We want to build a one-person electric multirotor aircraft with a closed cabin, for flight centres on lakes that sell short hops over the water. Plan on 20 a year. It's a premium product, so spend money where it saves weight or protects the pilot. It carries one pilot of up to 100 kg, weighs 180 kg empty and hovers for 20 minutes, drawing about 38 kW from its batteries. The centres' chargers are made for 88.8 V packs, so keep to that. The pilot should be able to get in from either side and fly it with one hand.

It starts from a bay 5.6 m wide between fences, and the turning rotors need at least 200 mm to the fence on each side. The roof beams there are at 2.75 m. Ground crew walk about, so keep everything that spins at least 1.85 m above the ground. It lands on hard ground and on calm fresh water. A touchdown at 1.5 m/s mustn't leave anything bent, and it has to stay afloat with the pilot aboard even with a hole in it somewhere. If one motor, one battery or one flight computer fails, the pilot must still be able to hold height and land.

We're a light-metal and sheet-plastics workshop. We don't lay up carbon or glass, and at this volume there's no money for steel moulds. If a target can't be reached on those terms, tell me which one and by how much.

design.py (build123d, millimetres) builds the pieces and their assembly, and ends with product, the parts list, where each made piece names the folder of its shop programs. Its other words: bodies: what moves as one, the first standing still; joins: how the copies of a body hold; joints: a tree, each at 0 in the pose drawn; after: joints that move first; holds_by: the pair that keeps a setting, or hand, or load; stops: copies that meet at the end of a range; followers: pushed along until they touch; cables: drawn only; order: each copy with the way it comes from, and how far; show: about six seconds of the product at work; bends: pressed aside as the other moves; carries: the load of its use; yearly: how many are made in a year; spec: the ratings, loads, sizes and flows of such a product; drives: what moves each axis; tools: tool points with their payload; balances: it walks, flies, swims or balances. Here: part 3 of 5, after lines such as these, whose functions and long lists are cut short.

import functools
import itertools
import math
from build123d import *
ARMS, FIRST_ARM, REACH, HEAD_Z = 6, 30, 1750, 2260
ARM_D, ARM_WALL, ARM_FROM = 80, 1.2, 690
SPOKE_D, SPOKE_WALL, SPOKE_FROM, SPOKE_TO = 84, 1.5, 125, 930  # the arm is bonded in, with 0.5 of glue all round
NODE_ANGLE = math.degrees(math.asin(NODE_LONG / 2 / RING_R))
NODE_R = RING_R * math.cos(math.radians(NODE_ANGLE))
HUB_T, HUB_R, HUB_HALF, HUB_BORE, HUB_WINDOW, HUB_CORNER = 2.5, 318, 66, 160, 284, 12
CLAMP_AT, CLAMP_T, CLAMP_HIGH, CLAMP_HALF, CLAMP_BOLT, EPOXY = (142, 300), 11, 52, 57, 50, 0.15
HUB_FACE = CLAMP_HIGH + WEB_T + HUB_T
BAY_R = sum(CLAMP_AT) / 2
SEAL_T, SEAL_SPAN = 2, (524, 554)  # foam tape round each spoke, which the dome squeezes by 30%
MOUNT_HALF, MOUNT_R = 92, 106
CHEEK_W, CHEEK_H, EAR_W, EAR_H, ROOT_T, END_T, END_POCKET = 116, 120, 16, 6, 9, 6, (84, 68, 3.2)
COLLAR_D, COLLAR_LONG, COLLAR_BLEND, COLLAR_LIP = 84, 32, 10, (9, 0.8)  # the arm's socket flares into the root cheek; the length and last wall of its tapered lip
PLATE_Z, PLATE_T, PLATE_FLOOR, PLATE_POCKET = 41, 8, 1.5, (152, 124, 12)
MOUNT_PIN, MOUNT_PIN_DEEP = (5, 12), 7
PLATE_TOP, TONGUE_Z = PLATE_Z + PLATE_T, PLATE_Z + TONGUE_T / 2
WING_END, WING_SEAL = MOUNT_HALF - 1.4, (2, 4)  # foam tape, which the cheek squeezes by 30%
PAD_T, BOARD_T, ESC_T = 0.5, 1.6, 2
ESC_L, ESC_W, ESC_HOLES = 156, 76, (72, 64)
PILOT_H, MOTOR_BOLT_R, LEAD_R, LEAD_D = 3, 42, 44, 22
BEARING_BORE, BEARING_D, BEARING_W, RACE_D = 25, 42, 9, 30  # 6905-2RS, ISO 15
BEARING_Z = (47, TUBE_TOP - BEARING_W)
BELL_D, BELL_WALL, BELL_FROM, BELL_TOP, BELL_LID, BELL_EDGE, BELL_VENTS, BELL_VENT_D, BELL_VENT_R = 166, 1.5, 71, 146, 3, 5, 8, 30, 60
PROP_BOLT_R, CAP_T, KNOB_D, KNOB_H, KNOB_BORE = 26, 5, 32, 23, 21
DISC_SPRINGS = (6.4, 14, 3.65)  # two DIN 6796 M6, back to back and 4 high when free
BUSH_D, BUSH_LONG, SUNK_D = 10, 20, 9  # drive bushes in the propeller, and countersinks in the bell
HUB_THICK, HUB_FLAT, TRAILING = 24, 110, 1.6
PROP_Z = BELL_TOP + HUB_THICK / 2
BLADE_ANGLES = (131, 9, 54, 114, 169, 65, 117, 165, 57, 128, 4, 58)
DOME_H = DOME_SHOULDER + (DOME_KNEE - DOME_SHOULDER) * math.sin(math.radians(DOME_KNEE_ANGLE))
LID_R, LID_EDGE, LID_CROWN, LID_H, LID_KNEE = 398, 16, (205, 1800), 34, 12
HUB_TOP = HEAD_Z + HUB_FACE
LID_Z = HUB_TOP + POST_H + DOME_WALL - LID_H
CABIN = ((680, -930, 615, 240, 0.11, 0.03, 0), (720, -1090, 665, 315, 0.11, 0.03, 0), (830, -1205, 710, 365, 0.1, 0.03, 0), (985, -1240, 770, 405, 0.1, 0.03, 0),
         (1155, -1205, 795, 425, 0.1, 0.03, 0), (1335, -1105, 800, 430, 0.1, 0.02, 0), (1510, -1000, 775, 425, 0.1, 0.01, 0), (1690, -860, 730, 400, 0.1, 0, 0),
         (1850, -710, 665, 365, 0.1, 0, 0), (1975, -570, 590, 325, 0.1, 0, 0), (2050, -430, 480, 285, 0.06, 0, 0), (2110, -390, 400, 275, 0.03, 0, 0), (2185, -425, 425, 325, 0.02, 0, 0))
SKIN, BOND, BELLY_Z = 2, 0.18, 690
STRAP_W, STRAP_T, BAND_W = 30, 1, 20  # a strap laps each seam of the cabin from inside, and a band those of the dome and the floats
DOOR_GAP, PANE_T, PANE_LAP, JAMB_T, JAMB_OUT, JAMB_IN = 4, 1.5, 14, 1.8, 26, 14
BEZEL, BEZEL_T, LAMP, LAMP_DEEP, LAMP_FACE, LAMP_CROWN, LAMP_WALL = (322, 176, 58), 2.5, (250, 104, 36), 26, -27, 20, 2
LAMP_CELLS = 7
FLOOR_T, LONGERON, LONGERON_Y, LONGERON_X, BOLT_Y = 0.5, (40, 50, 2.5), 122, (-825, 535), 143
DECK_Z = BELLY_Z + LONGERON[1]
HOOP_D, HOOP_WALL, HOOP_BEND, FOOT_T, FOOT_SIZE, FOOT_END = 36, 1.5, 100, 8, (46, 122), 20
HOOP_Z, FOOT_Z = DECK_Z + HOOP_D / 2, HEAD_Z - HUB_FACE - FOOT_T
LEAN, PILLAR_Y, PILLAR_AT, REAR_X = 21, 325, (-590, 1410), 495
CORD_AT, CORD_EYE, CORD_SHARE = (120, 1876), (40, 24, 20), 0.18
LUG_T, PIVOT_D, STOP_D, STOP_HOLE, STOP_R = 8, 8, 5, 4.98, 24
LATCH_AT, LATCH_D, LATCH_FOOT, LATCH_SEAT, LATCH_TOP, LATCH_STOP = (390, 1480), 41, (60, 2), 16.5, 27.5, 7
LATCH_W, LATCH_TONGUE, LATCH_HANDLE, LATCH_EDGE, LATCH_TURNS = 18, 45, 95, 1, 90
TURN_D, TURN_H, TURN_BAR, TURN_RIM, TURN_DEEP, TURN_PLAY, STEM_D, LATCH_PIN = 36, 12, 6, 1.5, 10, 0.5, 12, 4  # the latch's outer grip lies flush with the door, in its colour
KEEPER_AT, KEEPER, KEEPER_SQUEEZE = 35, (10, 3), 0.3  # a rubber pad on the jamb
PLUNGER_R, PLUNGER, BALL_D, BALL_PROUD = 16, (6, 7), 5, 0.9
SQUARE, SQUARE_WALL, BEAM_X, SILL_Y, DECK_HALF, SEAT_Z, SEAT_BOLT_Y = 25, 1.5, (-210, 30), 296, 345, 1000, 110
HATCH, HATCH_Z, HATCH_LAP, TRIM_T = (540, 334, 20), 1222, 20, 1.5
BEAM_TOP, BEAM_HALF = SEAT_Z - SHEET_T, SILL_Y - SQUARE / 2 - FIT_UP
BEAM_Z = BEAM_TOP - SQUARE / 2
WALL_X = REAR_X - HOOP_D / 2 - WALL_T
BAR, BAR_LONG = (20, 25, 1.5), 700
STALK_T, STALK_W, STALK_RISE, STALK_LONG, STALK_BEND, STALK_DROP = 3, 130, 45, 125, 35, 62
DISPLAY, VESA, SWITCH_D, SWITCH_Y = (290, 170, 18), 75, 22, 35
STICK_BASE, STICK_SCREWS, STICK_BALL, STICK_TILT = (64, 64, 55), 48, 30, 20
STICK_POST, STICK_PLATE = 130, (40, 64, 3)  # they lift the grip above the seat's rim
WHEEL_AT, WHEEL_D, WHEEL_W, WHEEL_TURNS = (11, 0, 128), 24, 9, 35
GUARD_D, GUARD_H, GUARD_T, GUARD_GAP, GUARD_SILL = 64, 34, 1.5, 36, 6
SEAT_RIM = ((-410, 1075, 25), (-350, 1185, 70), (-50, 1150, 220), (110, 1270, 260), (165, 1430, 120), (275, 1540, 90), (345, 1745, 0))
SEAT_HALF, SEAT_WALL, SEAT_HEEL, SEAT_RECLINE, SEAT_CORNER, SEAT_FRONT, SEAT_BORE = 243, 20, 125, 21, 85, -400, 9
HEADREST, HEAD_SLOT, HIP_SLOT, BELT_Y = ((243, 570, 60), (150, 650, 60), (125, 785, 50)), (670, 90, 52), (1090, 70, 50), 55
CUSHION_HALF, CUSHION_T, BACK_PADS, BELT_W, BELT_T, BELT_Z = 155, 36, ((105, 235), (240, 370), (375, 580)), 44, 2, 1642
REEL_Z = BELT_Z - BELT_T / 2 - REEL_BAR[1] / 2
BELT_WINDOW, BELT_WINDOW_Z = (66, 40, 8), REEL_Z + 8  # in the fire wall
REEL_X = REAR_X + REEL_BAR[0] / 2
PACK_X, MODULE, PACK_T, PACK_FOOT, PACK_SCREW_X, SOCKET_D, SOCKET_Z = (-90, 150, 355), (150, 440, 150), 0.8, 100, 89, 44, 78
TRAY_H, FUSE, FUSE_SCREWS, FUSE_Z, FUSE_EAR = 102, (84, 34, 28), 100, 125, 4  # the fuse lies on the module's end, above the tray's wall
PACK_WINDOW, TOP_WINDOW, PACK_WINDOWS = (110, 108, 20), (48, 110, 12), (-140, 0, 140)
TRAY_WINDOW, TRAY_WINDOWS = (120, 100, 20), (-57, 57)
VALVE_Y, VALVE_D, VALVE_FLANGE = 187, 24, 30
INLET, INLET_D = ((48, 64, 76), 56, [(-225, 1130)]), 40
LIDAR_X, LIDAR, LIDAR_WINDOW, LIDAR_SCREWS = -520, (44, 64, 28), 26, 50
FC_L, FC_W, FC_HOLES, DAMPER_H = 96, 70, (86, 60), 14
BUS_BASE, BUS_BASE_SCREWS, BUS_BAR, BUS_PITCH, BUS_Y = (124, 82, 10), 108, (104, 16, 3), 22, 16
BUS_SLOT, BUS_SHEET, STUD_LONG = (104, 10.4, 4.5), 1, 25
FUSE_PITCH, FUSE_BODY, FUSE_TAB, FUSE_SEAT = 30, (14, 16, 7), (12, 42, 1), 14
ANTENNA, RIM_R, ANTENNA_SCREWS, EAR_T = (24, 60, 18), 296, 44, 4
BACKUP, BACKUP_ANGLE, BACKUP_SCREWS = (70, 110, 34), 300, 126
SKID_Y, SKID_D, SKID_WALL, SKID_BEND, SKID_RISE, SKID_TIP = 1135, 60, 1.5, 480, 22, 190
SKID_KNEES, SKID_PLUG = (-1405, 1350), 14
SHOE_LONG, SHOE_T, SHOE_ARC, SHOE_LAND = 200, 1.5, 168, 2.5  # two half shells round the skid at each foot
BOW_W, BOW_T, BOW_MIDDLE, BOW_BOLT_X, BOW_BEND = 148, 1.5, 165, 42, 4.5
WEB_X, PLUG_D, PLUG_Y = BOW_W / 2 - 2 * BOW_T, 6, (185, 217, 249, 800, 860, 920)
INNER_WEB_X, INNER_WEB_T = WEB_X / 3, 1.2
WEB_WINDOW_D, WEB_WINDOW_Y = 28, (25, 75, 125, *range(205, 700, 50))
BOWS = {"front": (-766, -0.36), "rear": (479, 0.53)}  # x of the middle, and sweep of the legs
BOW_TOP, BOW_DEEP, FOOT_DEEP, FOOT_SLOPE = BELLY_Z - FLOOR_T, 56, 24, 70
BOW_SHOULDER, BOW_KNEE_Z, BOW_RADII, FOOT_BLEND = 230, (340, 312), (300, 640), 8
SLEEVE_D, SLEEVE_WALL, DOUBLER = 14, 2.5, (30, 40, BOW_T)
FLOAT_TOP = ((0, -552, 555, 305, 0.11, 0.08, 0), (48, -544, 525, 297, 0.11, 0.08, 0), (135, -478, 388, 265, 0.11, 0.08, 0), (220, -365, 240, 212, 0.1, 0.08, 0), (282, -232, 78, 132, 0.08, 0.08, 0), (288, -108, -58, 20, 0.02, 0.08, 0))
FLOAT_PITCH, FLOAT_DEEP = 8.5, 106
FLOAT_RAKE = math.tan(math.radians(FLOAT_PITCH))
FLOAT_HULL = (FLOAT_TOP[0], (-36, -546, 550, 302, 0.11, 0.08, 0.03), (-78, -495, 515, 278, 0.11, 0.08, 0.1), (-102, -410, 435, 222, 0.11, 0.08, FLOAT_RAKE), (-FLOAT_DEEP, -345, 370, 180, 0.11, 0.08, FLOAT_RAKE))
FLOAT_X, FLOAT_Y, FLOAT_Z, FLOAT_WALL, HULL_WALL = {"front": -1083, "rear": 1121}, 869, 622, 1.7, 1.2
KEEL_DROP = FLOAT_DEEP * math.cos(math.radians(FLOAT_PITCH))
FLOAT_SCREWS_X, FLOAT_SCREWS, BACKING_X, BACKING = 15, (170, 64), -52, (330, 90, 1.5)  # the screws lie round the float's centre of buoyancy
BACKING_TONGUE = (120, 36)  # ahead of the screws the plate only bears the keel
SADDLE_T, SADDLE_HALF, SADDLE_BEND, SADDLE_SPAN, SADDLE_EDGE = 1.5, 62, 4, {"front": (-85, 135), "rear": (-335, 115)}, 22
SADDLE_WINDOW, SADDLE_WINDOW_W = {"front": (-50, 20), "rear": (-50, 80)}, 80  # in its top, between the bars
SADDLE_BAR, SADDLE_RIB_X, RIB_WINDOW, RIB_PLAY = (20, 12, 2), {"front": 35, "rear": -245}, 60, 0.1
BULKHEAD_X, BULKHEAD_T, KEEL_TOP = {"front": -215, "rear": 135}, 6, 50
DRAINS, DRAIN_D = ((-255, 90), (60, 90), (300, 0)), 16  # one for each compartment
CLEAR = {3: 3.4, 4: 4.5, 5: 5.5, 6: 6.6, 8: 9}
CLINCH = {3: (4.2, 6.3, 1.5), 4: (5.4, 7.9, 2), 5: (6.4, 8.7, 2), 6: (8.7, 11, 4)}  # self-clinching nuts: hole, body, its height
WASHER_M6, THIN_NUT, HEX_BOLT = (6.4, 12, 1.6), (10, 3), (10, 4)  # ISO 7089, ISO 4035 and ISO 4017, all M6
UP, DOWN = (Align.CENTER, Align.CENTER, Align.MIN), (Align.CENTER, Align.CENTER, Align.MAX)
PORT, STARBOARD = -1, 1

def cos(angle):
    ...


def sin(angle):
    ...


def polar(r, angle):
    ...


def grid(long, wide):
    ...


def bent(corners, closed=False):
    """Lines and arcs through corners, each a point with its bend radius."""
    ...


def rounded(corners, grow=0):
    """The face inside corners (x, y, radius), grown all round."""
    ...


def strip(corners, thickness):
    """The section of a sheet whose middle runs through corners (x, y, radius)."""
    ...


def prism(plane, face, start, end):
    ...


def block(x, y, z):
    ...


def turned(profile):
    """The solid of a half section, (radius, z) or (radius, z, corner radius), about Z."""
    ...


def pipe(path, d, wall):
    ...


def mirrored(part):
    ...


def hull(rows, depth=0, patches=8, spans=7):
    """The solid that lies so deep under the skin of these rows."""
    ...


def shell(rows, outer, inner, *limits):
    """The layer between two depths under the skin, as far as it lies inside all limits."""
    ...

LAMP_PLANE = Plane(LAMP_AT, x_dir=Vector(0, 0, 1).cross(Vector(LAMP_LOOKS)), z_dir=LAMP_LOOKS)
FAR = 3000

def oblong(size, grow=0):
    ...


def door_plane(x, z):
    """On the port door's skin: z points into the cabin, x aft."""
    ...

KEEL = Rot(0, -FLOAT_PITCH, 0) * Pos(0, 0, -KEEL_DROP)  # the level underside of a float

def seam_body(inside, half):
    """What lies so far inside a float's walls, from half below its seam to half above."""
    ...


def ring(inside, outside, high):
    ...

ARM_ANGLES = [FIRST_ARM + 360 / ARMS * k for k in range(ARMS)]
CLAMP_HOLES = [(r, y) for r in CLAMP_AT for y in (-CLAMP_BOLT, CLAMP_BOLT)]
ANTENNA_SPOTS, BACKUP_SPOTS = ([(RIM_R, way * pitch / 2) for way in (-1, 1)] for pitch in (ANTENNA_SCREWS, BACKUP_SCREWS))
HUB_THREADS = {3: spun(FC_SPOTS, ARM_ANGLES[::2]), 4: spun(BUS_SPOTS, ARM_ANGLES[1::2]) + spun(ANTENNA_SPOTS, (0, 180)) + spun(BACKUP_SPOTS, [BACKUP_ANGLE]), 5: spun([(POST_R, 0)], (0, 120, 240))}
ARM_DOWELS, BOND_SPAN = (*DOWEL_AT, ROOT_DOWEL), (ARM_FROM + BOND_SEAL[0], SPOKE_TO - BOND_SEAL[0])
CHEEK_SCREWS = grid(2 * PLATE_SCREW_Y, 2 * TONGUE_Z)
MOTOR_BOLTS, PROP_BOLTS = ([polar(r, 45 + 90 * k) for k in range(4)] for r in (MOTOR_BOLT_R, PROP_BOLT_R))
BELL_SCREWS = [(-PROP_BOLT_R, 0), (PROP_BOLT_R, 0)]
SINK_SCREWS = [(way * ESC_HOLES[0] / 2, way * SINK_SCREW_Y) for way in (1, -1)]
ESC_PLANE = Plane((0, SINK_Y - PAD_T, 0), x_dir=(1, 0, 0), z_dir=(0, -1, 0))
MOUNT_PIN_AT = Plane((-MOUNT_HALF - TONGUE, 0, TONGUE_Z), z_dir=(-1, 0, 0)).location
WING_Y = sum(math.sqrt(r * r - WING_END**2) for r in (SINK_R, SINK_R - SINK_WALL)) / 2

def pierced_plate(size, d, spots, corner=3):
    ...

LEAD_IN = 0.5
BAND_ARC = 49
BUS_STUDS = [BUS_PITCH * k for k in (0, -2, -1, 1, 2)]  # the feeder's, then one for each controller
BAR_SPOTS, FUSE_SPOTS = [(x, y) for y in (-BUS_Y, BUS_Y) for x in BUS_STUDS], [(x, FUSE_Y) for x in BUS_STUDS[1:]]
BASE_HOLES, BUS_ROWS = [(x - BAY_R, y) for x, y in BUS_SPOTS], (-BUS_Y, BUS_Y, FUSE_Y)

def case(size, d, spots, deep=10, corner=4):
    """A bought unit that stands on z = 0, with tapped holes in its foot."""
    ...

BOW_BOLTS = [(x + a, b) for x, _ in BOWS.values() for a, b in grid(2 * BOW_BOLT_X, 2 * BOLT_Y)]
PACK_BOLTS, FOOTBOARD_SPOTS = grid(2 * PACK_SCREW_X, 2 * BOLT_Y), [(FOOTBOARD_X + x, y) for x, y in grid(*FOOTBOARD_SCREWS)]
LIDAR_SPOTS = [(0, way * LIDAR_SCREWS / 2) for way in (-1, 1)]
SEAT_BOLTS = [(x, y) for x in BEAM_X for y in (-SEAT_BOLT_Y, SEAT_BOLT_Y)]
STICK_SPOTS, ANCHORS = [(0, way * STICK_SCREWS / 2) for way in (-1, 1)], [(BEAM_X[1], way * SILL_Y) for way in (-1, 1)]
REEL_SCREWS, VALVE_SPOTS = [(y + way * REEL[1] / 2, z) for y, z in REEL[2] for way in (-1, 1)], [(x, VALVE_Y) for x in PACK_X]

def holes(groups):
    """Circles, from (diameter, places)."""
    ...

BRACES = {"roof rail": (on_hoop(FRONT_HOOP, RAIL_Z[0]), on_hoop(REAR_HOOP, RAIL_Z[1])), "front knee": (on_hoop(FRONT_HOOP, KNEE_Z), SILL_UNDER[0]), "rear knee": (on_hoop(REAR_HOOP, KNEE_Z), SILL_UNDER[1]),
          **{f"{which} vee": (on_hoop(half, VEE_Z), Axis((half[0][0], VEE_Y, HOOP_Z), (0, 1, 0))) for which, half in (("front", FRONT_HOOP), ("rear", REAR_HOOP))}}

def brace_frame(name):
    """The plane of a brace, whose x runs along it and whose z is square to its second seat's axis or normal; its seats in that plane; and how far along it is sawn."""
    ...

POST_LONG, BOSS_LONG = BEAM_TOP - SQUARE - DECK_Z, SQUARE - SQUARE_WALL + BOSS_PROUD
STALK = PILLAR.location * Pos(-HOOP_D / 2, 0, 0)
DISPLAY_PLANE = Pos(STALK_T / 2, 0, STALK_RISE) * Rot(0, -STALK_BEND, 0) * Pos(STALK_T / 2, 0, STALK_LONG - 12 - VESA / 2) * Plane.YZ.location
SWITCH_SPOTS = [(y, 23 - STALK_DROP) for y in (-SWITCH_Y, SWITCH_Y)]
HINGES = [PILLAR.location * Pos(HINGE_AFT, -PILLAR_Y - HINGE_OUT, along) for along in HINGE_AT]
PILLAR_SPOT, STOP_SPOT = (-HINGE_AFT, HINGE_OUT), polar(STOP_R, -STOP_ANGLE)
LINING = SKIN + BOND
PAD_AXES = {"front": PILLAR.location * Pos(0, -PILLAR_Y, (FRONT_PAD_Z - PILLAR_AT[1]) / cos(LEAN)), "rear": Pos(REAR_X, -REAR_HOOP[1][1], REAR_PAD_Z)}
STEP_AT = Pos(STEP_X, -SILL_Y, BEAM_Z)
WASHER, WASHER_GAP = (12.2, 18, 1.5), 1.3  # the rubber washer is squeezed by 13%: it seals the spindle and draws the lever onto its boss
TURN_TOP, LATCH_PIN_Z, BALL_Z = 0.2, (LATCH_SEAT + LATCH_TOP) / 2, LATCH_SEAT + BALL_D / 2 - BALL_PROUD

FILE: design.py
TURN_FOOT = TURN_TOP + TURN_H
KEEPER_PLANE = door_plane(LATCH_AT[0] + KEEPER_AT, LATCH_AT[1]).offset(LINING + JAMB_T)
TONGUE_FACE = round(door_plane(*LATCH_AT).to_local_coords(KEEPER_PLANE.offset(KEEPER[1]).origin).Z - KEEPER_SQUEEZE, 1)
SPINDLE = [(STEM_D / 2 - LEAD_IN, LATCH_TOP), (STEM_D / 2, LATCH_TOP - LEAD_IN), (STEM_D / 2, TURN_FOOT), (TURN_D / 2, TURN_FOOT), (TURN_D / 2, TURN_TOP)]


def make_latch_boss():
    """A cup for the outer grip. Its post stops the lever when shut and when open, and the lever's ball drops into a dimple at each."""
    base, foot = SKIN + 2 * BOND, oblong((LATCH_D, LATCH_FOOT[0], LATCH_D / 2 - 1))
    with BuildPart() as p:
        add(prism(Plane.XY, foot, base, base + LATCH_FOOT[1]))
        add(ring(STEM_D + TURN_PLAY, LATCH_D, LATCH_SEAT - base).moved(Pos(0, 0, base)))
        add(prism(Plane.XY, foot & Pos((LATCH_W + LATCH_D) / 2, (LATCH_W + LATCH_D) / 2) * oblong((LATCH_D, LATCH_D, 1)), base, LATCH_SEAT + LATCH_STOP))
        Cylinder((TURN_D + TURN_PLAY) / 2, TURN_FOOT + WASHER_GAP, align=UP, mode=Mode.SUBTRACT)
        with Locations(*[(*polar(PLUNGER_R, angle), BALL_Z) for angle in (180, 180 - LATCH_TURNS)]):
            Sphere(BALL_D / 2 + 0.02, mode=Mode.SUBTRACT)
    return p.part


def finger_pockets():
    with BuildSketch() as s:
        Circle(TURN_D / 2 - TURN_RIM)
        Rectangle(TURN_D, TURN_BAR, mode=Mode.SUBTRACT)
        fillet(s.vertices(), 3.5)
    return s.sketch


def make_latch_spindle():
    """From outside, thumb and finger turn it by the bar between its two pockets."""
    with BuildPart() as p:
        add(turned([(0, LATCH_TOP), *SPINDLE, (0, TURN_TOP)]))
        extrude(finger_pockets(), amount=TURN_TOP + TURN_DEEP, mode=Mode.SUBTRACT)
        with Locations((0, 0, LATCH_PIN_Z)):
            Cylinder(LATCH_PIN / 2 - 0.01, TURN_D, rotation=(90, 0, 0), mode=Mode.SUBTRACT)
    return p.part


def lever_outline():
    crank = LATCH_D / 2 + 2
    return rounded([(-LATCH_HANDLE, LATCH_TOP + 10, 4), (-LATCH_HANDLE, LATCH_TOP, 4), (-48, LATCH_TOP - 3, 20), (-crank - 2, LATCH_SEAT, 5), (crank, LATCH_SEAT, 2.6), (crank + 3, TONGUE_FACE, 2), (LATCH_TONGUE, TONGUE_FACE, 2),
                    (LATCH_TONGUE, LATCH_SEAT - 2, 3), (crank + 3, LATCH_TOP, 10), (-crank, LATCH_TOP, 10), (-48, LATCH_TOP + 8, 20)])


def make_latch_lever():
    """Its tongue rides up on the jamb's rubber pad, and draws the door shut."""
    with BuildPart() as p:
        with BuildSketch(Plane.XZ):
            add(lever_outline())
        extrude(amount=LATCH_W / 2, both=True)
        chamfer([edge for face in p.faces().filter_by(Plane.XZ) for edge in face.edges()], LATCH_EDGE)
        Hole(STEM_D / 2 + 0.05, 2 * LATCH_TOP)
        with Locations((-PLUNGER_R, 0)):
            Hole(PLUNGER[0] / 2 - 0.05, 2 * LATCH_TOP)
        with Locations((0, 0, LATCH_PIN_Z)):
            Cylinder(LATCH_PIN / 2, LATCH_W, rotation=(90, 0, 0), mode=Mode.SUBTRACT)
    return p.part


def make_plunger_body():
    """Its mouth is z = 0; its spring is left out."""
    (d, long), r = PLUNGER, BALL_D / 2 + 0.03
    return turned([(r, 0), (d / 2, 0), (d / 2, long), (0, long), (0, long - 1), (r, long - 1)])


def make_plunger_ball():
    with BuildPart() as p:
        Sphere(BALL_D / 2)
    return p.part


def make_latch_pad():
    return turned([(0, 0), (KEEPER[0] / 2, 0), (KEEPER[0] / 2 - 0.8, -KEEPER[1]), (0, -KEEPER[1])])


@functools.cache
def make_port_cord_eye():
    """It takes the door's check cord."""
    (long, wide, high), under = CORD_EYE, LINING + PANE_T + BOND
    with BuildPart() as p:
        add(prism(Plane.XY, oblong((long, wide, 8)), 0, under + 4))
        with BuildSketch(Plane.XZ), Locations((0, high - 7)):
            Circle(7)
            Rectangle(14, high - 7, align=(Align.CENTER, Align.MAX))
            Circle(3, mode=Mode.SUBTRACT)
        extrude(amount=4, both=True)
        add(door_plane(*CORD_AT).location.inverse() * hull(CABIN, under), mode=Mode.INTERSECT)
    return p.part


def make_starboard_cord_eye():
    return mirrored(make_port_cord_eye())


LAMP_BACK, LAMP_SCREWS = LAMP_FACE - LAMP_DEEP, grid(160, 60)


@functools.cache
def make_port_bezel():
    here = LAMP_PLANE.location.inverse()
    with BuildPart() as p:
        add(prism(Plane.XY, oblong(LAMP, LAMP_WALL), LAMP_BACK - LAMP_WALL, 40))
        add(here * hull(CABIN, -BOND - BEZEL_T / 2), mode=Mode.INTERSECT)
        add(here * shell(CABIN, -BOND - BEZEL_T, -BOND, prism(LAMP_PLANE, oblong(BEZEL), -120, 40)))
        add(prism(Plane.XY, oblong(LAMP, 0.4), LAMP_BACK, 40), mode=Mode.SUBTRACT)
        add(prism(Plane.XY, holes([(CLEAR[4], LAMP_SCREWS), (30, [(0, 0)])]), -100, 0), mode=Mode.SUBTRACT)
    return p.part


def make_starboard_bezel():
    return mirrored(make_port_bezel())


def make_lamp():
    with BuildPart() as p:
        with BuildSketch(Plane.XZ):
            with BuildLine():
                lens = ThreePointArc((-LAMP[0] / 2 - 1, LAMP_FACE), (0, LAMP_FACE + LAMP_CROWN), (LAMP[0] / 2 + 1, LAMP_FACE))
                Polyline(lens @ 1, (LAMP[0] / 2 + 1, LAMP_BACK), (-LAMP[0] / 2 - 1, LAMP_BACK), lens @ 0)
            make_face()
        extrude(amount=LAMP[1], both=True)
        add(prism(Plane.XY, oblong(LAMP), -100, 40), mode=Mode.INTERSECT)
        with Locations(*[Plane(Plane.XZ.from_local_coords(lens @ (k / LAMP_CELLS)), z_dir=(0, 1, 0)) for k in range(1, LAMP_CELLS)]):
            Cylinder(2, 2 * LAMP[1], mode=Mode.SUBTRACT)
        add(prism(Plane.XY, holes([(4, LAMP_SCREWS)]), LAMP_BACK, LAMP_BACK + 10), mode=Mode.SUBTRACT)
    return p.part


# ================================================================ seat, belts and stick
BACKREST = Plane((SEAT_HEEL, 0, SEAT_Z), x_dir=(sin(SEAT_RECLINE), 0, cos(SEAT_RECLINE)), z_dir=(-cos(SEAT_RECLINE), 0, sin(SEAT_RECLINE)))


def on_back(up, ahead):
    point = BACKREST.from_local_coords((up, 0, ahead))
    return point.X, point.Z


def tub(depth):
    """The bucket, so deep under its outside."""
    heel = on_back(depth * math.tan(math.radians(45 - SEAT_RECLINE / 2)), depth)
    with BuildPart() as p:
        add(prism(Plane.XZ, rounded([(SEAT_FRONT - 100 - depth, heel[1], 0), (*heel, SEAT_CORNER + 20 - depth), (*on_back(1000 + depth, depth), 0), (SEAT_FRONT - 100 - depth, 2000 + depth, 0)]), depth - SEAT_HALF, SEAT_HALF - depth))
        fillet([e for e in p.edges() if abs(e.center().Y) > 1 and e.center().X > SEAT_FRONT and e.center().Z < 1900], SEAT_CORNER - depth)
    return p.part


def make_seat_shell():
    with BuildPart() as p:
        add(tub(0))
        add(tub(SEAT_WALL), mode=Mode.SUBTRACT)
        add(prism(Plane.XZ, rounded([(SEAT_FRONT, SEAT_Z - 10, 0), *SEAT_RIM, (600, SEAT_RIM[-1][1], 0), (600, SEAT_Z - 10, 0)]), -300, 300), mode=Mode.INTERSECT)
        outline = [(-400, SEAT_HALF + 5, 0), *((up, half + 5, r) for half, up, r in HEADREST)]
        add(prism(BACKREST, rounded([*outline, *((up, -half, r) for up, half, r in outline[::-1])]), -50, 700), mode=Mode.INTERSECT)
        with BuildSketch(BACKREST), Locations((HEAD_SLOT[0], -BELT_Y), (HEAD_SLOT[0], BELT_Y)):
            RectangleRounded(*HEAD_SLOT[1:], 14)
        extrude(amount=50, both=True, mode=Mode.SUBTRACT)
        for start, end in ((-300, -190), (190, 300)):
            add(prism(Plane.XZ, Pos(BEAM_X[1], HIP_SLOT[0]) * oblong((*HIP_SLOT[1:], 10)), start, end), mode=Mode.SUBTRACT)
        with Locations(*[(*spot, SEAT_Z + SEAT_WALL) for spot in SEAT_BOLTS]):
            CounterBoreHole(CLEAR[8] / 2, 7.5, SEAT_BORE, SEAT_WALL)
    return p.part


def make_seat_cushion():
    floor, lining = SEAT_Z + SEAT_WALL, 8
    middle = SEAT_WALL + lining / 2
    heel = on_back(middle * math.tan(math.radians(45 - SEAT_RECLINE / 2)), middle)
    with BuildPart() as p:
        add(prism(Plane.XZ, strip([(SEAT_FRONT + 15, heel[1], 0), (*heel, SEAT_CORNER + 20 - middle), (*on_back(BACK_PADS[-1][1], middle), 0)], lining), -CUSHION_HALF, CUSHION_HALF))
        pads = [block((SEAT_FRONT + 15, 55), (-CUSHION_HALF, CUSHION_HALF), (floor + lining, floor + CUSHION_T))]
        pads += [BACKREST * block(up, (-CUSHION_HALF, CUSHION_HALF), (SEAT_WALL + lining, SEAT_WALL + CUSHION_T)) for up in BACK_PADS]
        for pad, out in zip(pads, [Axis.Z] + 3 * [Axis(BACKREST.origin, BACKREST.z_dir)]):
            add(pad.fillet(16, pad.faces().sort_by(out)[-1].edges()))
    return p.part


def make_lap_belt():
    """With its end fittings and its buckle."""
    lap = SEAT_Z + SEAT_WALL + CUSHION_T + BELT_T / 2
    half = [(SILL_Y + 16, SEAT_Z + BELT_T / 2, 0), (SEAT_HALF + 14, SEAT_Z + BELT_T / 2, 5), (SEAT_HALF + 14, HIP_SLOT[0] - 10, 8), (CUSHION_HALF + 45, HIP_SLOT[0] - 10, 30), (CUSHION_HALF - 10, lap, 30)]
    with BuildPart() as p:
        add(prism(Plane.YZ, strip([*half, *((-y, z, r) for y, z, r in half[::-1])], BELT_T), BEAM_X[1] - BELT_W / 2, BEAM_X[1] + BELT_W / 2))
        with Locations((BEAM_X[1], 0, lap)):
            Cylinder(BELT_W / 2 + 8, 16, align=UP)
        add(prism(Plane.XY, holes([(CLEAR[8], ANCHORS)]), SEAT_Z, SEAT_Z + 5), mode=Mode.SUBTRACT)
    return p.part


def make_shoulder_belt():
    """It leaves through its reel's foot, and lies unbuckled on the cushion."""
    chest = SEAT_WALL + CUSHION_T + BELT_T / 2
    over = (BELT_Z - SEAT_Z - chest * sin(SEAT_RECLINE)) / cos(SEAT_RECLINE)
    return prism(Plane.XZ, strip([(REEL_X, BELT_Z, 0), (*on_back(over, chest), 20), (*on_back(BACK_PADS[0][0] + 30, chest), 0)], BELT_T), -BELT_W / 2, BELT_W / 2)


STICK_PIVOT = STICK_BASE[2] - 8


def make_stick_base():
    with BuildPart() as p:
        add(case(STICK_BASE, 5, STICK_SPOTS, 12, 8))
        with Locations((0, 0, STICK_PIVOT)):
            Sphere(STICK_BALL / 2 + 0.05, mode=Mode.SUBTRACT)
    return p.part


def make_stick_grip():
    with BuildPart() as p:
        Sphere(STICK_BALL / 2)
        add(turned([(0, 0), (5, 0), (5, 32), (19, 34, 1), (13, 48, 20), (17, 95, 80), (15, 116, 10), (20, 132, 8), (0, 138)]))
        with Locations(WHEEL_AT):
            Cylinder(WHEEL_D / 2 + 0.2, WHEEL_W + 0.4, rotation=(90, 0, 0), mode=Mode.SUBTRACT)
    return p.part


def make_climb_wheel():
    """Under the thumb: rolled up the craft climbs, rolled down it sinks, and let go it holds its height."""
    with BuildPart() as p:
        Cylinder(WHEEL_D / 2, WHEEL_W)
        with PolarLocations(WHEEL_D / 2, 18):
            Cylinder(0.8, WHEEL_W, mode=Mode.SUBTRACT)
    return p.part


# ================================================================ battery packs and the units behind the fire wall
PACK_BEND = 1.5
TRAY_END, COVER_SIDE, COVER_TOP = MODULE[1] / 2 + PACK_BEND + PACK_T / 2, MODULE[0] / 2 + 0.3 + PACK_T / 2, MODULE[2] + 1.5 * PACK_T
TRAY_FLAT = TRAY_END - PACK_BEND - PACK_T / 2
TRAY_LINE = [(-TRAY_END, TRAY_H, 0), (-TRAY_END, PACK_T / 2, PACK_BEND + PACK_T / 2), (TRAY_END, PACK_T / 2, PACK_BEND + PACK_T / 2), (TRAY_END, TRAY_H, 0)]
COVER_LINE = [(0.3, COVER_TOP, 0), (COVER_SIDE, COVER_TOP, PACK_BEND + PACK_T / 2), (COVER_SIDE, 1.5 * PACK_T, PACK_BEND + PACK_T / 2), (PACK_FOOT, 1.5 * PACK_T, 0)]


def make_pack_tray():
    with BuildPart() as p:
        add(prism(Plane.YZ, strip(TRAY_LINE, PACK_T), -MODULE[0] / 2, MODULE[0] / 2))
        add(block((-PACK_FOOT, PACK_FOOT), (3 - TRAY_FLAT, TRAY_FLAT - 3), (0, PACK_T)))
        add(prism(Plane.XY, holes([(CLEAR[6], PACK_BOLTS), (VALVE_FLANGE + 4, [(0, VALVE_Y)])]), 0, PACK_T), mode=Mode.SUBTRACT)
        for y in TRAY_WINDOWS:
            add(prism(Plane.XY, Pos(0, y) * oblong(TRAY_WINDOW), 0, PACK_T), mode=Mode.SUBTRACT)
        with BuildSketch(Plane.XZ), Locations((0, MODULE[2])):
            SlotCenterToCenter(2 * (MODULE[2] - SOCKET_Z), SOCKET_D + 6, 90)
        extrude(amount=-MODULE[1], mode=Mode.SUBTRACT)
    return p.part


def make_pack_cover():
    """One half; the two meet over the module, whose sides and top give off their heat through the windows."""
    with BuildPart() as p:
        add(prism(Plane.XZ, strip(COVER_LINE, PACK_T), -TRAY_FLAT, TRAY_FLAT))
        add(prism(Plane.XY, holes([(CLEAR[6], PACK_BOLTS)]), 0, 5), mode=Mode.SUBTRACT)
        for y in PACK_WINDOWS:
            add(prism(Plane.YZ, Pos(y, COVER_TOP / 2) * oblong(PACK_WINDOW), 0, PACK_FOOT), mode=Mode.SUBTRACT)
            add(prism(Plane.XY, Pos(COVER_SIDE / 2, y) * oblong(TOP_WINDOW), MODULE[2], COVER_TOP + PACK_T), mode=Mode.SUBTRACT)
    return p.part

FUSE_AT = Plane((0, MODULE[1] / 2, FUSE_Z), x_dir=(1, 0, 0), z_dir=(0, 1, 0)).location
FUSE_EARS, FUSE_THREAD = [(way * FUSE_SCREWS / 2, 0) for way in (-1, 1)], 8


def make_fuse():
    """It covers the module's plus terminal, so that no lead is unfused."""
    with BuildPart() as p:
        add(pierced_plate((FUSE_SCREWS + 14, FUSE[1], FUSE_EAR), CLEAR[4], FUSE_EARS))
        with BuildSketch():
            RectangleRounded(*FUSE[:2], 4)
        extrude(amount=FUSE[2])
        chamfer(p.edges().group_by(Axis.Z)[-1], 2)
    return p.part


def make_battery_module():
    """A sealed case; its burst disc lies in its underside, over the vent valve. Its socket has the minus pole and the monitor's pins."""
    with BuildPart() as p:
        Box(*MODULE, align=UP)
        fillet(p.edges().filter_by(Axis.Y), 4)
        with BuildSketch(Plane.XZ.offset(-MODULE[1] / 2)), Locations((0, SOCKET_Z)):
            Circle(SOCKET_D / 2)
        extrude(amount=-14)
        with Locations((0, VALVE_Y)):
            Cylinder(VALVE_D / 2 - 3, 2, align=UP, mode=Mode.SUBTRACT)
        with Locations(FUSE_AT), Locations(*FUSE_EARS):
            Cylinder(2, FUSE_THREAD, align=DOWN, mode=Mode.SUBTRACT)
    return p.part


def make_vent_valve():
    """Its lip is pressed 0.5 by the module. It leads a failing cell's gas out under the belly, and its flap keeps water out."""
    r, flange, top, under = VALVE_D / 2, VALVE_FLANGE / 2, LONGERON[1] + PACK_T + 0.5, -FLOOR_T
    return turned([(0, under - 3), (r - 1, under - 3), (r + 0.6, under - 0.6), (r, under), (r, 0), (flange, 0), (flange, 3), (r, 3), (r, top - 5), (flange, top - 3), (flange, top), (r - 2, top), (r - 2, under - 2), (0, under - 2)])


def wall_unit(unit, thread=10):
    (deep, wide, high), pitch, _ = unit
    return case((high, wide, deep), 4, [(-pitch / 2, 0), (pitch / 2, 0)], thread)


def make_charging_inlet():
    with BuildPart() as p:
        add(wall_unit(INLET))
        Cylinder(INLET_D / 2, 12, align=DOWN)
    return p.part


def make_lidar():
    return case(LIDAR, 3, LIDAR_SPOTS)


# ================================================================ landing gear
# Each bow is solution treated and aged as one, to T6, with its saddles and cradles welded on. It is then elastic to 4.3 g, a sink of 1.7 m/s; a harder landing is taken up by its yielding.
# The skids are bonded between cradles and shoes, and keep their T6. On level ground the shoes carry the craft, to 4.3 g as well; a hump under the middle of a skid may take 1.6 g.
SKID_Z, WELD_GAP = SKID_D / 2 + EPOXY + SHOE_T, 0.2
SKID_ENDS = [(knee + way * SKID_TIP * cos(SKID_RISE), 0, SKID_TIP * sin(SKID_RISE)) for knee, way in zip(SKID_KNEES, (-1, 1))]


def skid_path():
    return bent([(SKID_ENDS[0], 0), *(((knee, 0, 0), SKID_BEND) for knee in SKID_KNEES), (SKID_ENDS[1], 0)])


def make_skid():
    return pipe(skid_path(), SKID_D, SKID_WALL)


PLUG_R = SKID_D / 2 - SKID_WALL - 0.1
PLUG_OUTSIDE = [(0, 26), (SKID_D / 2, 26, 25), (SKID_D / 2, 0)]
PLUG_SPIGOT = [(PLUG_R - 1, -SKID_PLUG), (PLUG_R, 1 - SKID_PLUG), (PLUG_R, 0), (SKID_D / 2, 0)]
PLUG_HOLLOW = (50, 12)


def make_skid_plug():
    return turned([*PLUG_OUTSIDE, *PLUG_SPIGOT[-2::-1], (PLUG_HOLLOW[0] / 2, -SKID_PLUG), (PLUG_HOLLOW[0] / 2, PLUG_HOLLOW[1]), (0, PLUG_HOLLOW[1])])


def shoe_line():
    """Corners (y, z, radius) of a half shell's middle, about the skid's axis."""
    r, half = SKID_Z - SHOE_T / 2, SHOE_ARC / 2
    y, z = r * sin(half) + SHOE_LAND * cos(half), r * cos(half) - SHOE_LAND * sin(half)
    return [(-y, z, 0), (0, r / cos(half), r), (y, z, 0)]


def skid_shell():
    """The cradle is welded to a bow's foot and lies on the skid; the shoe lies under it, and takes the wear."""
    with BuildPart() as p:
        add(prism(Plane.YZ, strip(shoe_line(), SHOE_T), -SHOE_LONG / 2, SHOE_LONG / 2))
    return p.part


def bow_line(side, inset):
    """Corners (y, z, radius) of a line so far inside the bow's upper (1) or lower (-1) face, from skid to skid."""
    k, off = (1 - side) // 2, side * (FOOT_DEEP / 2 - inset)
    foot = lambda run: (SKID_Y + off * sin(FOOT_SLOPE) - run * cos(FOOT_SLOPE), SKID_Z + off * cos(FOOT_SLOPE) + run * sin(FOOT_SLOPE))
    knee = foot((BOW_KNEE_Z[k] - SKID_Z) / sin(FOOT_SLOPE) - 0.42 * side * inset)
    shoulder = (BOW_SHOULDER - 0.2 * BOW_DEEP * k - 0.21 * side * inset, BOW_TOP - k * BOW_DEEP - side * inset)
    half = [(*shoulder, BOW_RADII[0] - k * BOW_DEEP - side * inset), (*knee, BOW_RADII[1] - k * 1.5 * FOOT_DEEP - side * inset), (*foot(math.sqrt((SKID_Z + WELD_GAP) ** 2 - off**2)), 0)]
    return [(-y, z, r) for y, z, r in half[::-1]] + half


def bow_x(which, y):
    middle, sweep = BOWS[which]
    return middle + sweep * max(0, abs(y) - BOW_MIDDLE)


def bow_plan(which, shift, radius=0):
    """Corners (x, y, radius) of a line so far aft of the bow's middle, seen from above."""
    return [(bow_x(which, y) + shift, y, radius * (abs(y) == BOW_MIDDLE)) for y in (-SKID_Y - 50, -BOW_MIDDLE, BOW_MIDDLE, SKID_Y + 50)]


def cut_sheet(plane, line, outline, thickness=BOW_T):
    """A sheet bent along a line on the plane, with square edges where an outline cuts its middle."""
    with BuildPart() as p:
        for edge in bent([(c[:2], c[2]) for c in line]):
            for face in (Face.extrude(plane.offset(-FAR) * edge, plane.z_dir * 2 * FAR) & outline).faces():
                thicken(face, thickness / 2, both=True)
    return p.part


def bow_skin(which, side):
    def edge(way):
        """At each foot it blends into the cradle."""
        end, x = bow_line(side, BOW_T / 2)[-1][0] - 1, lambda y: bow_x(which, y) + way * BOW_W / 2
        foot = [(x(end), end, FOOT_BLEND), (x(end) + way * 1.5 * FOOT_BLEND, end + 0.5, 0), (x(end) + way * 1.5 * FOOT_BLEND, SKID_Y + 50, 0)]
        return [*((a, -y, r) for a, y, r in foot[::-1]), *bow_plan(which, way * BOW_W / 2)[1:-1], *foot]

    plan = rounded([*edge(-1), *edge(1)[::-1]])
    if side < 0:  # the lower skin goes on last, and is plug welded to the inner webs where it curves
        plan -= holes([(PLUG_D, [(bow_x(which, y) + x, way * y) for y in PLUG_Y for x in (-INNER_WEB_X, INNER_WEB_X) for way in (-1, 1)])])
    with BuildPart() as p:
        add(cut_sheet(Plane.YZ, bow_line(side, BOW_T / 2), prism(Plane.XY, plan, 0, FAR)))
        add(prism(Plane.XY, holes([(CLEAR[8], BOW_BOLTS)]), 0, FAR), mode=Mode.SUBTRACT)
    return p.part


def web_line(which, thickness):
    return bow_plan(which, 0, BOW_BEND + thickness / 2)


def web_windows():
    """Half way between the skins."""
    skins = [Wire(bent([(c[:2], c[2]) for c in bow_line(side, 0)])) for side in (1, -1)]
    return [(way * y, sum((skin & Axis((y, 0), (0, 1))).Y for skin in skins) / 2) for y in WEB_WINDOW_Y for way in (-1, 1)]


def bow_web(which, inner=False):
    """Four run from skid to skid, so close that the skins yield before they buckle. The inner two are lightened."""
    outline = rounded([*bow_line(1, BOW_T + WELD_GAP), *bow_line(-1, BOW_T + WELD_GAP)[::-1]]) - holes([(2 * (SKID_Z + WELD_GAP) + 0.1, [(-SKID_Y, SKID_Z), (SKID_Y, SKID_Z)])])
    if inner:
        outline -= holes([(WEB_WINDOW_D, web_windows())])
    thickness = INNER_WEB_T if inner else BOW_T
    return cut_sheet(Plane.XY, web_line(which, thickness), prism(Plane.YZ, outline, -FAR, FAR), thickness)


def make_front_bow_top():
    return bow_skin("front", 1)


def make_front_bow_bottom():
    return bow_skin("front", -1)


def make_rear_bow_top():
    return bow_skin("rear", 1)


def make_rear_bow_bottom():
    return bow_skin("rear", -1)


@functools.cache
def make_front_bow_web():
    return bow_web("front")


def make_front_bow_inner_web():
    return bow_web("front", inner=True)


@functools.cache
def make_rear_bow_web():
    return bow_web("rear")


def make_rear_bow_inner_web():
    return bow_web("rear", inner=True)


SLEEVE_LONG = BOW_DEEP - 2 * (BOW_T + DOUBLER[2])


def make_bow_sleeve():
    return ring(SLEEVE_D - 2 * SLEEVE_WALL, SLEEVE_D, SLEEVE_LONG)


def make_bow_doubler():
    """One lies inside each skin at each bolt, between the webs, and makes up what the bolt's hole takes."""
    return pierced_plate(DOUBLER, CLEAR[8], [(0, 0)], 6)


KEEL_Z = FLOAT_Z - KEEL_DROP
FLOAT_SPOTS = [(FLOAT_SCREWS_X + x, y) for x, y in grid(*FLOAT_SCREWS)]


def saddle_line():
    """Corners (y, z, radius) about the float's middle; the cheeks stand on the bow."""
    face = Wire(bent([(c[:2], c[2]) for c in bow_line(1, 0)]))
    foot = lambda y: (face & Axis((FLOAT_Y + y - SADDLE_T / 2, 0), (0, 1))).Y + 0.1 - KEEL_Z
    return [(-SADDLE_HALF, foot(-SADDLE_HALF), 0), *((y, -SADDLE_T / 2, SADDLE_BEND + SADDLE_T / 2) for y in (-SADDLE_HALF, SADDLE_HALF)), (SADDLE_HALF, foot(SADDLE_HALF), 0)]


@functools.cache
def saddle(which):
    """The starboard one; the float's keel lies on z = 0."""
    line, (start, end) = saddle_line(), SADDLE_SPAN[which]
    with BuildPart() as p:
        add(prism(Plane.YZ, strip(line, SADDLE_T), start, end))
        for y, z, _ in (line[0], line[-1]):
            x = bow_x(which, FLOAT_Y + y) - FLOAT_X[which]
            for top, foot in ((start, max(start + 5, x - BOW_W / 2 + 6)), (end, min(end - 5, x + BOW_W / 2 - 6))):
                add(prism(Plane.XZ, rounded([(top, -SADDLE_EDGE, 0), (top, z, 0), (foot, z, 0)]), -y - 5, 5 - y), mode=Mode.SUBTRACT)
        add(prism(Plane.XY, holes([(CLEAR[5], FLOAT_SPOTS)]), -5, 5), mode=Mode.SUBTRACT)
        first, last = SADDLE_WINDOW[which]
        add(prism(Plane.XY, Pos((first + last) / 2, 0) * oblong((last - first, SADDLE_WINDOW_W, 20)), -5, 5), mode=Mode.SUBTRACT)
    return p.part


def make_starboard_front_saddle():
    return saddle("front")


def make_starboard_rear_saddle():
    return saddle("rear")


def make_port_front_saddle():
    return mirrored(saddle("front"))


def make_port_rear_saddle():
    return mirrored(saddle("rear"))


BAR_HALF, SADDLE_BAR_X = SADDLE_HALF - SADDLE_T / 2 - SADDLE_BEND, sorted({x for x, _ in FLOAT_SPOTS})
SADDLE_BAR_HOLES = [(0, way * FLOAT_SCREWS[1] / 2) for way in (-1, 1)]


def make_saddle_bar():
    """A channel under each pair of float screws, which leads their pull into the saddle's cheeks; its back is z = 0."""
    wide, high, wall = SADDLE_BAR
    with BuildPart() as p:
        Box(wide, 2 * BAR_HALF, high, align=DOWN)
        with Locations((0, 0, -wall)):
            Box(wide - 2 * wall, 2 * BAR_HALF, high, align=DOWN, mode=Mode.SUBTRACT)
        with Locations(*SADDLE_BAR_HOLES):
            Hole(CLEAR[5] / 2)
    return p.part


def make_saddle_rib():
    """It stands on the bow across the saddle, and takes the float's sideways loads; x is the starboard saddle's y, and y its height."""
    inside, low = SADDLE_HALF - SADDLE_T / 2 - RIB_PLAY, saddle_line()[-1][1]
    with BuildPart() as p:
        with BuildSketch():
            add(rounded([(-inside, 2 * low, 0), *((y, -SADDLE_T - RIB_PLAY, SADDLE_BEND) for y in (-inside, inside)), (inside, 2 * low, 0)]))
            add(Pos(-FLOAT_Y, -KEEL_Z) * rounded(bow_line(1, -RIB_PLAY)), mode=Mode.SUBTRACT)
            with Locations((RIB_WINDOW / 6, low / 3)):
                Circle(RIB_WINDOW / 2, mode=Mode.SUBTRACT)
        extrude(amount=SADDLE_T)
    return p.part


BACKING_SPOTS = [(x - BACKING_X, y) for x, y in FLOAT_SPOTS]


def make_backing_plate():
    x, y = BACKING[0] / 2, BACKING[1] / 2
    half = [(-x, BACKING_TONGUE[1] / 2, 12), (BACKING_TONGUE[0] - y - x, BACKING_TONGUE[1] / 2, 30), (BACKING_TONGUE[0] - x, y, 15), (x, y, 15)]
    with BuildPart() as p:
        with BuildSketch():
            add(rounded([*half, *((a, -b, r) for a, b, r in half[::-1])]))
            add(holes([(CLINCH[5][0], BACKING_SPOTS)]), mode=Mode.SUBTRACT)
        extrude(amount=BACKING[2])
    return p.part


def float_bulkhead(which):
    """x is the float's y, and y its height. The two make three tight compartments, and lead the water's lift into the keel. Rigid PVC foam."""
    def cut(body, x):
        plane = Plane.YZ.offset(BULKHEAD_X[which] + x)
        return plane.to_local_coords(section(body, plane))

    narrow = BULKHEAD_T * (which == "rear")
    halves = [cut(hull(FLOAT_TOP, FLOAT_WALL + BOND), narrow), cut(hull(FLOAT_HULL, HULL_WALL + BOND), BULKHEAD_T)]
    inside_band = cut(seam_body(STRAP_T + BOND, BAND_W / 2 + 1), narrow)
    with BuildPart() as p:
        with BuildSketch():
            add(halves)
            Rectangle(FAR, BAND_W + 1, mode=Mode.SUBTRACT)
            add(inside_band)
        extrude(amount=BULKHEAD_T)
    return p.part


def make_front_bulkhead():
    return float_bulkhead("front")


def make_rear_bulkhead():
    return float_bulkhead("rear")


def make_float_keel():
    """x is the float's x, and y its height. It stands on the backing plate from bulkhead to bulkhead. Rigid PVC foam."""
    ends = (BULKHEAD_X["front"] + BULKHEAD_T + BOND / 2, BULKHEAD_X["rear"] - BOND / 2)
    foot = lambda x: FLOAT_RAKE * x - FLOAT_DEEP + (HULL_WALL + BACKING[2] + BOND / 2) / cos(FLOAT_PITCH)
    with BuildPart() as p:
        with BuildSketch():
            add(rounded([*((x, foot(x), 0) for x in ends), *((x, KEEL_TOP, 0) for x in ends[::-1])]))
        extrude(amount=BULKHEAD_T)
    return p.part


def make_drain_plug():
    return turned([(0, -2.5), (DRAIN_D / 2 + 4, -2.5, 2), (DRAIN_D / 2 + 4, 0), (DRAIN_D / 2, 0), (DRAIN_D / 2, HULL_WALL), (DRAIN_D / 2 + 0.6, HULL_WALL + 0.6), (DRAIN_D / 2 - 1.5, 6), (0, 6)])


# ================================================================ where every copy lies
def spread(frames, spots):
    return [frame * (spot if isinstance(spot, Location) else Pos(*spot)) for frame in frames for spot in spots]


def both_sides(at):
    """A place on the port side, and the place of the mirrored piece on the starboard side."""
    plane, flip = Plane(at), lambda v: Vector(v.X, -v.Y, v.Z)
    return [at, Plane(flip(plane.origin), x_dir=flip(plane.x_dir), z_dir=flip(plane.z_dir)).location]


HERE, FLIP = Location(), Rot(180, 0, 0)
ALONG_X, AGAINST_X = Plane.YZ.location, Plane.YZ.location * Rot(0, 180, 0)
HEAD = Pos(0, 0, HEAD_Z)
ARM_AT = [HEAD * Rot(0, 0, angle) for angle in ARM_ANGLES]
MOUNTS = spread(ARM_AT, [(REACH, 0)])
MOTORS = MOUNTS + spread(MOUNTS, [FLIP])
ROTORS = [at * Rot(0, 0, (parked - ARM_ANGLES[k % ARMS]) * (1 if k < ARMS else -1)) for k, (at, parked) in enumerate(zip(MOTORS, BLADE_ANGLES))]
FOOTED, UNFOOTED = [ARM_AT[k] for k in (0, 2, 3, 5)], [ARM_AT[k] for k in (1, 4)]
CLAMP_BOLTS = spread(ARM_AT, [(*spot, HUB_FACE) for spot in CLAMP_HOLES[:2]]) + spread(UNFOOTED, [(*spot, HUB_FACE) for spot in CLAMP_HOLES[2:]])
ROOF_BOLTS = spread(FOOTED, [(*spot, HUB_FACE) for spot in CLAMP_HOLES[2:]])
UNDER_HUB, ON_WASHER = Pos(0, 0, -2 * HUB_FACE) * FLIP, Pos(0, 0, WASHER_M6[2])
COMPUTERS, BUSES = spread(ARM_AT[::2], [(BAY_R, 0, HUB_FACE + DAMPER_H)]), spread(ARM_AT[1::2], [(BAY_R, 0, HUB_FACE + BUS_SHEET)])
BUS_SEAT = BUS_BASE[2] + THIN_NUT[1]
BUS_TOP = BUS_SEAT + BUS_BAR[2]
ANTENNAS = [HEAD * Rot(0, 0, angle) * Pos(RIM_R, 0, HUB_FACE) for angle in (0, 180)]
BACKUP_AT = HEAD * Rot(0, 0, BACKUP_ANGLE) * Pos(RIM_R, 0, HUB_FACE)
PACKS = [Pos(x, 0, DECK_Z) for x in PACK_X]
FLOATS = [Pos(x, side * FLOAT_Y, FLOAT_Z) * Rot(0, FLOAT_PITCH, 0) for x in FLOAT_X.values() for side in (PORT, STARBOARD)]
KEELS = spread(FLOATS, [KEEL])
SKIDS = [Pos(0, side * SKID_Y, SKID_Z) for side in (PORT, STARBOARD)]
FEET = [Pos(bow_x(which, SKID_Y - FOOT_DEEP / 2), 0) * at for which in BOWS for at in SKIDS]
SADDLE_AT = [(which, side, Pos(x, side * FLOAT_Y, KEEL_Z)) for which, x in FLOAT_X.items() for side in (PORT, STARBOARD)]
PIVOTS = [both_sides(at)[side] for side in (0, 1) for at in HINGES]
LATCHES, KEEPERS, EYES, LAMPS = (both_sides(plane.location) for plane in (door_plane(*LATCH_AT), KEEPER_PLANE, door_plane(*CORD_AT), LAMP_PLANE))
SWITCHES = [STALK * Pos(STALK_T, y, z) * ALONG_X for y, z in SWITCH_SPOTS]
STICK, LIDAR_AT = Pos(BEAM_X[0], SILL_Y, BEAM_TOP + STICK_POST + STICK_PLATE[2]), Pos(LIDAR_X, 0, BELLY_Z)
LEVEL = [Rot(90, 0, 0), Rot(-90, 0, 0)]
BRACE_AT = {name: both_sides(brace_frame(name)[0].location)[::-1] for name in BRACES}
HANDED_BRACES, VEES = list(BRACES)[:3], list(BRACES)[3:]
FLANGE_UNDER = Pos(0, 0, -LONGERON[2]) * FLIP


def on_wall(unit):
    return [Plane((WALL_X, y, z), x_dir=(0, 0, 1), z_dir=(1, 0, 0)).location for y, z in unit[2]]


PLACES = {
    "Hub plate": [HEAD * Pos(0, 0, z) for z in (-HUB_FACE, HUB_FACE - HUB_T)],
    **{f"Hub nut M{d}": [Pos(*spot, HUB_TOP - HUB_T) * FLIP for spot in spots] for d, spots in HUB_THREADS.items()},
    "Hub clamp": [at for turn in (FLIP, HERE) for at in spread(ARM_AT, [Pos(r, 0) * turn * ALONG_X for r in CLAMP_AT])],
    "Hub web": spread(ARM_AT, [Pos(BAY_R, 0) * turn for turn in (HERE, FLIP)]),
    "Edge trim": spread(ARM_AT, [Pos(SPOKE_FROM, 0) * ALONG_X]), "Spoke seal": spread(ARM_AT, [Pos(SEAL_SPAN[0], 0) * ALONG_X]), "Lead bush": spread(MOTORS, [(LEAD_R, 0, PLATE_TOP - PLATE_FLOOR)]),
    "Clamp bolt": spread(CLAMP_BOLTS, [ON_WASHER]), "Clamp nut": spread(CLAMP_BOLTS, [UNDER_HUB * ON_WASHER]), "Head washer": CLAMP_BOLTS + ROOF_BOLTS, "Nut washer": spread(CLAMP_BOLTS, [UNDER_HUB]),
    "Roof bolt": spread(ROOF_BOLTS, [ON_WASHER]), "Roof nut": spread(ROOF_BOLTS, [Pos(0, 0, -2 * HUB_FACE - FOOT_T) * FLIP]),
    "Spoke": ARM_AT, "Arm": ARM_AT, "Arm bond": ARM_AT, "Bond seal": spread(ARM_AT, [Pos(r, 0) * ALONG_X for r in (ARM_FROM, BOND_SPAN[1])]), "Ring node": spread(ARM_AT, [(NODE_R, 0)]), "Ring arc": spread(ARM_AT, [Rot(0, 0, NODE_ANGLE)]),
    "Cross dowel": spread(ARM_AT, [Pos(r, 0) * LEVEL[0] for r in ARM_DOWELS]), "Dowel screw": spread(ARM_AT, [turn * Pos(r, 0, d / 2) for turn in LEVEL for r, d in zip(ARM_DOWELS, (SPOKE_D, SPOKE_D, COLLAR_D))]),
    "Root cheek": spread(MOUNTS, [Pos(-MOUNT_HALF, 0) * ALONG_X]), "End cheek": spread(MOUNTS, [Pos(MOUNT_HALF, 0) * AGAINST_X]),
    "Root screw": spread(MOUNTS, [Pos(-MOUNT_HALF - ROOT_T, y, z) * AGAINST_X for y, z in CHEEK_SCREWS]), "End screw": spread(MOUNTS, [Pos(MOUNT_HALF + END_T, y, z) * ALONG_X for y, z in CHEEK_SCREWS]),
    "Motor plate": MOTORS, "Heat sink": MOTORS, "Stator carrier": MOTORS, "Stator core": MOTORS, "Stator winding": MOTORS, "Wing seal": spread(MOTORS, [Pos(WING_END, WING_Y), Pos(-WING_END, WING_Y) * Rot(0, 0, 180)]),
    "Sink screw": spread(MOTORS, [(*spot, PLATE_TOP) for spot in SINK_SCREWS]), "Motor screw": spread(MOTORS, [Pos(*spot, PLATE_Z) * FLIP for spot in MOTOR_BOLTS]), "Mount pin": spread(MOTORS, [MOUNT_PIN_AT * Pos(0, 0, -MOUNT_PIN_DEEP)]),
    "Thermal pad": spread(MOTORS, [ESC_PLANE.offset(-PAD_T).location]), "Motor controller": spread(MOTORS, [ESC_PLANE.location]),
    "Controller screw": spread(MOTORS, [ESC_PLANE.location * Pos(*spot, ESC_T) for spot in grid(*ESC_HOLES)]),
    "Bearing outer ring": spread(MOTORS, [(0, 0, z) for z in BEARING_Z]), "Bearing inner ring": spread(MOTORS, [(0, 0, z) for z in BEARING_Z]),
    "Bearing spacer": spread(ROTORS, [(0, 0, BEARING_Z[0] + BEARING_W)]), "Rotor nut": spread(ROTORS, [Pos(0, 0, BEARING_Z[0]) * FLIP]),
    "Rotor shaft": ROTORS, "Shoulder ring": ROTORS, "Bell": ROTORS, "Magnet ring": ROTORS, "Propeller cap": spread(ROTORS, [(0, 0, BELL_TOP + HUB_THICK)]),
    "Upper propeller": spread(ROTORS[:ARMS], [(0, 0, PROP_Z)]), "Lower propeller": spread(ROTORS[ARMS:], [Pos(0, 0, PROP_Z) * FLIP]),
    "Disc springs": spread(ROTORS, [(*spot, BELL_TOP + HUB_THICK + CAP_T) for spot in PROP_BOLTS]), "Propeller screw": spread(ROTORS, [(*spot, BELL_TOP + HUB_THICK + CAP_T + DISC_SPRINGS[2]) for spot in PROP_BOLTS]),
    "Drive bush": spread(ROTORS, [(*spot, PROP_Z - BUSH_LONG / 2) for spot in PROP_BOLTS]), "Bell screw": spread(ROTORS, [(*spot, BELL_TOP) for spot in BELL_SCREWS]),
    "Dome band": spread(ARM_AT, [Rot(0, 0, (360 / ARMS - BAND_ARC) / 2)]),
    "Dome": [HEAD], "Bowl": [HEAD * FLIP], "Lid gasket": [HEAD * Pos(0, 0, DOME_H)], "Lid": [Pos(0, 0, LID_Z)],
    "Lid post": [Pos(*spot, HUB_TOP) for spot in HUB_THREADS[5]], "Lid screw": [Pos(*spot, LID_Z + LID_H) for spot in HUB_THREADS[5]],
    "Flight computer": COMPUTERS, "Damper": spread(COMPUTERS, [(*spot, -DAMPER_H) for spot in grid(*FC_HOLES)]), "Computer screw": spread(COMPUTERS, [(*spot, BOARD_T) for spot in grid(*FC_HOLES)]),
    "Bus base": BUSES, "Bus insulator": BUSES, "Bus base screw": spread(BUSES, [(*spot, BUS_BASE[2]) for spot in BASE_HOLES]), "Bus bar": spread(BUSES, [(0, y, BUS_SEAT) for y in (-BUS_Y, BUS_Y)]),
    "Terminal screw": spread(BUSES, [Pos(*spot, BUS_SLOT[2]) * FLIP for spot in BAR_SPOTS + FUSE_SPOTS]), "Stud nut": spread(BUSES, [(*spot, BUS_BASE[2]) for spot in BAR_SPOTS + FUSE_SPOTS]),
    "Terminal nut": spread(BUSES, [(x, y, BUS_TOP + FUSE_TAB[2] * (y > 0 and x != BUS_STUDS[0])) for x, y in BAR_SPOTS + FUSE_SPOTS]),
    "Branch fuse": spread(BUSES, [(x, y - FUSE_PITCH / 2, BUS_TOP) for x, y in FUSE_SPOTS]), "Fuse seat": spread(BUSES, [(*spot, BUS_SEAT) for spot in FUSE_SPOTS]),
    "Antenna": ANTENNAS, "Antenna screw": spread(ANTENNAS, [(0, y, EAR_T) for _, y in ANTENNA_SPOTS]),
    "Backup battery": [BACKUP_AT], "Backup screw": spread([BACKUP_AT], [(0, y, EAR_T) for _, y in BACKUP_SPOTS]),
    "Floor pan": [Pos(0, 0, BELLY_Z)], "Port longeron": [Pos(0, -LONGERON_Y, BELLY_Z)], "Starboard longeron": [Pos(0, LONGERON_Y, BELLY_Z)],
    "Hoop foot": spread(FOOTED, [(CLAMP_AT[1], 0, FOOT_Z - HEAD_Z)]), "Seat post": [Pos(x, y, DECK_Z + POST_LONG / 2) for x in BEAM_X for y in (-BOLT_Y, BOLT_Y)],
    "Seat beam": [Pos(x, 0, BEAM_Z) for x in BEAM_X], "Port sill": [Pos(0, -SILL_Y, BEAM_Z)], "Starboard sill": [Pos(0, SILL_Y, BEAM_Z)], "Reel bar": [Pos(REAR_X, 0, REEL_Z)],
    **{f"{side} {name}": [at] for name in HANDED_BRACES for side, at in zip(("Port", "Starboard"), BRACE_AT[name])}, **{name.capitalize(): [BRACE_AT[name][0] * FLIP, BRACE_AT[name][1]] for name in VEES},
    "Stick post": [Pos(BEAM_X[0], SILL_Y, BEAM_TOP + STICK_POST / 2)], "Stick plate": [STICK * Pos(0, 0, -STICK_PLATE[2])], "Hatch trim": [Pos(WALL_X, 0, HATCH_Z) * ALONG_X],
    "Belt trim": [Pos(WALL_X, y, BELT_WINDOW_Z) * ALONG_X for y in (-BELT_Y, BELT_Y)],
    **{f"{side} sill pad": [at] for side, at in zip(("Port", "Starboard"), both_sides(STEP_AT))}, "Vent valve": [Pos(*spot, BELLY_Z) for spot in VALVE_SPOTS],
    "Crossbar": [STALK * Pos(-BAR[0] / 2, 0) * Rot(90, 0, 0)], "Display stalk": [STALK], "Firewall": [Pos(WALL_X, 0) * ALONG_X], "Equipment panel": [Pos(WALL_X, 0) * ALONG_X],
    "Display": [STALK * DISPLAY_PLANE], "Display screw": spread([STALK * DISPLAY_PLANE], [Pos(*spot, -STALK_T) * FLIP for spot in grid(VESA, VESA)]),
    "Key switch": SWITCHES[:1], "Stop guard": SWITCHES[1:], "Stop button": spread(SWITCHES[1:], [(0, 0, GUARD_T)]), "Switch nut": spread(SWITCHES, [Pos(0, 0, -STALK_T) * FLIP]),
    "Hinge lug": [at * Pos(0, 0, -LUG_T / 2) * (FLIP if k > 1 else HERE) for k, at in enumerate(PIVOTS)], "Hinge screw": PIVOTS,
    "Stop pin": [at * Pos(STOP_SPOT[0], STOP_SPOT[1] * (-1 if k > 1 else 1), -LUG_T) for k, at in enumerate(PIVOTS)],
    "Port lower hinge": PIVOTS[:1], "Port upper hinge": PIVOTS[1:2], "Starboard lower hinge": PIVOTS[2:3], "Starboard upper hinge": PIVOTS[3:],
    **{f"{side} {which} pad": [at] for which, axis in PAD_AXES.items() for side, at in zip(("Port", "Starboard"), both_sides(axis))},
    "Latch boss": LATCHES, "Latch lever": LATCHES, "Latch spindle": LATCHES, "Friction washer": spread(LATCHES, [(0, 0, TURN_FOOT)]), "Latch pin": spread(LATCHES, [Pos(0, LATCH_W / 2, LATCH_PIN_Z) * LEVEL[0]]),
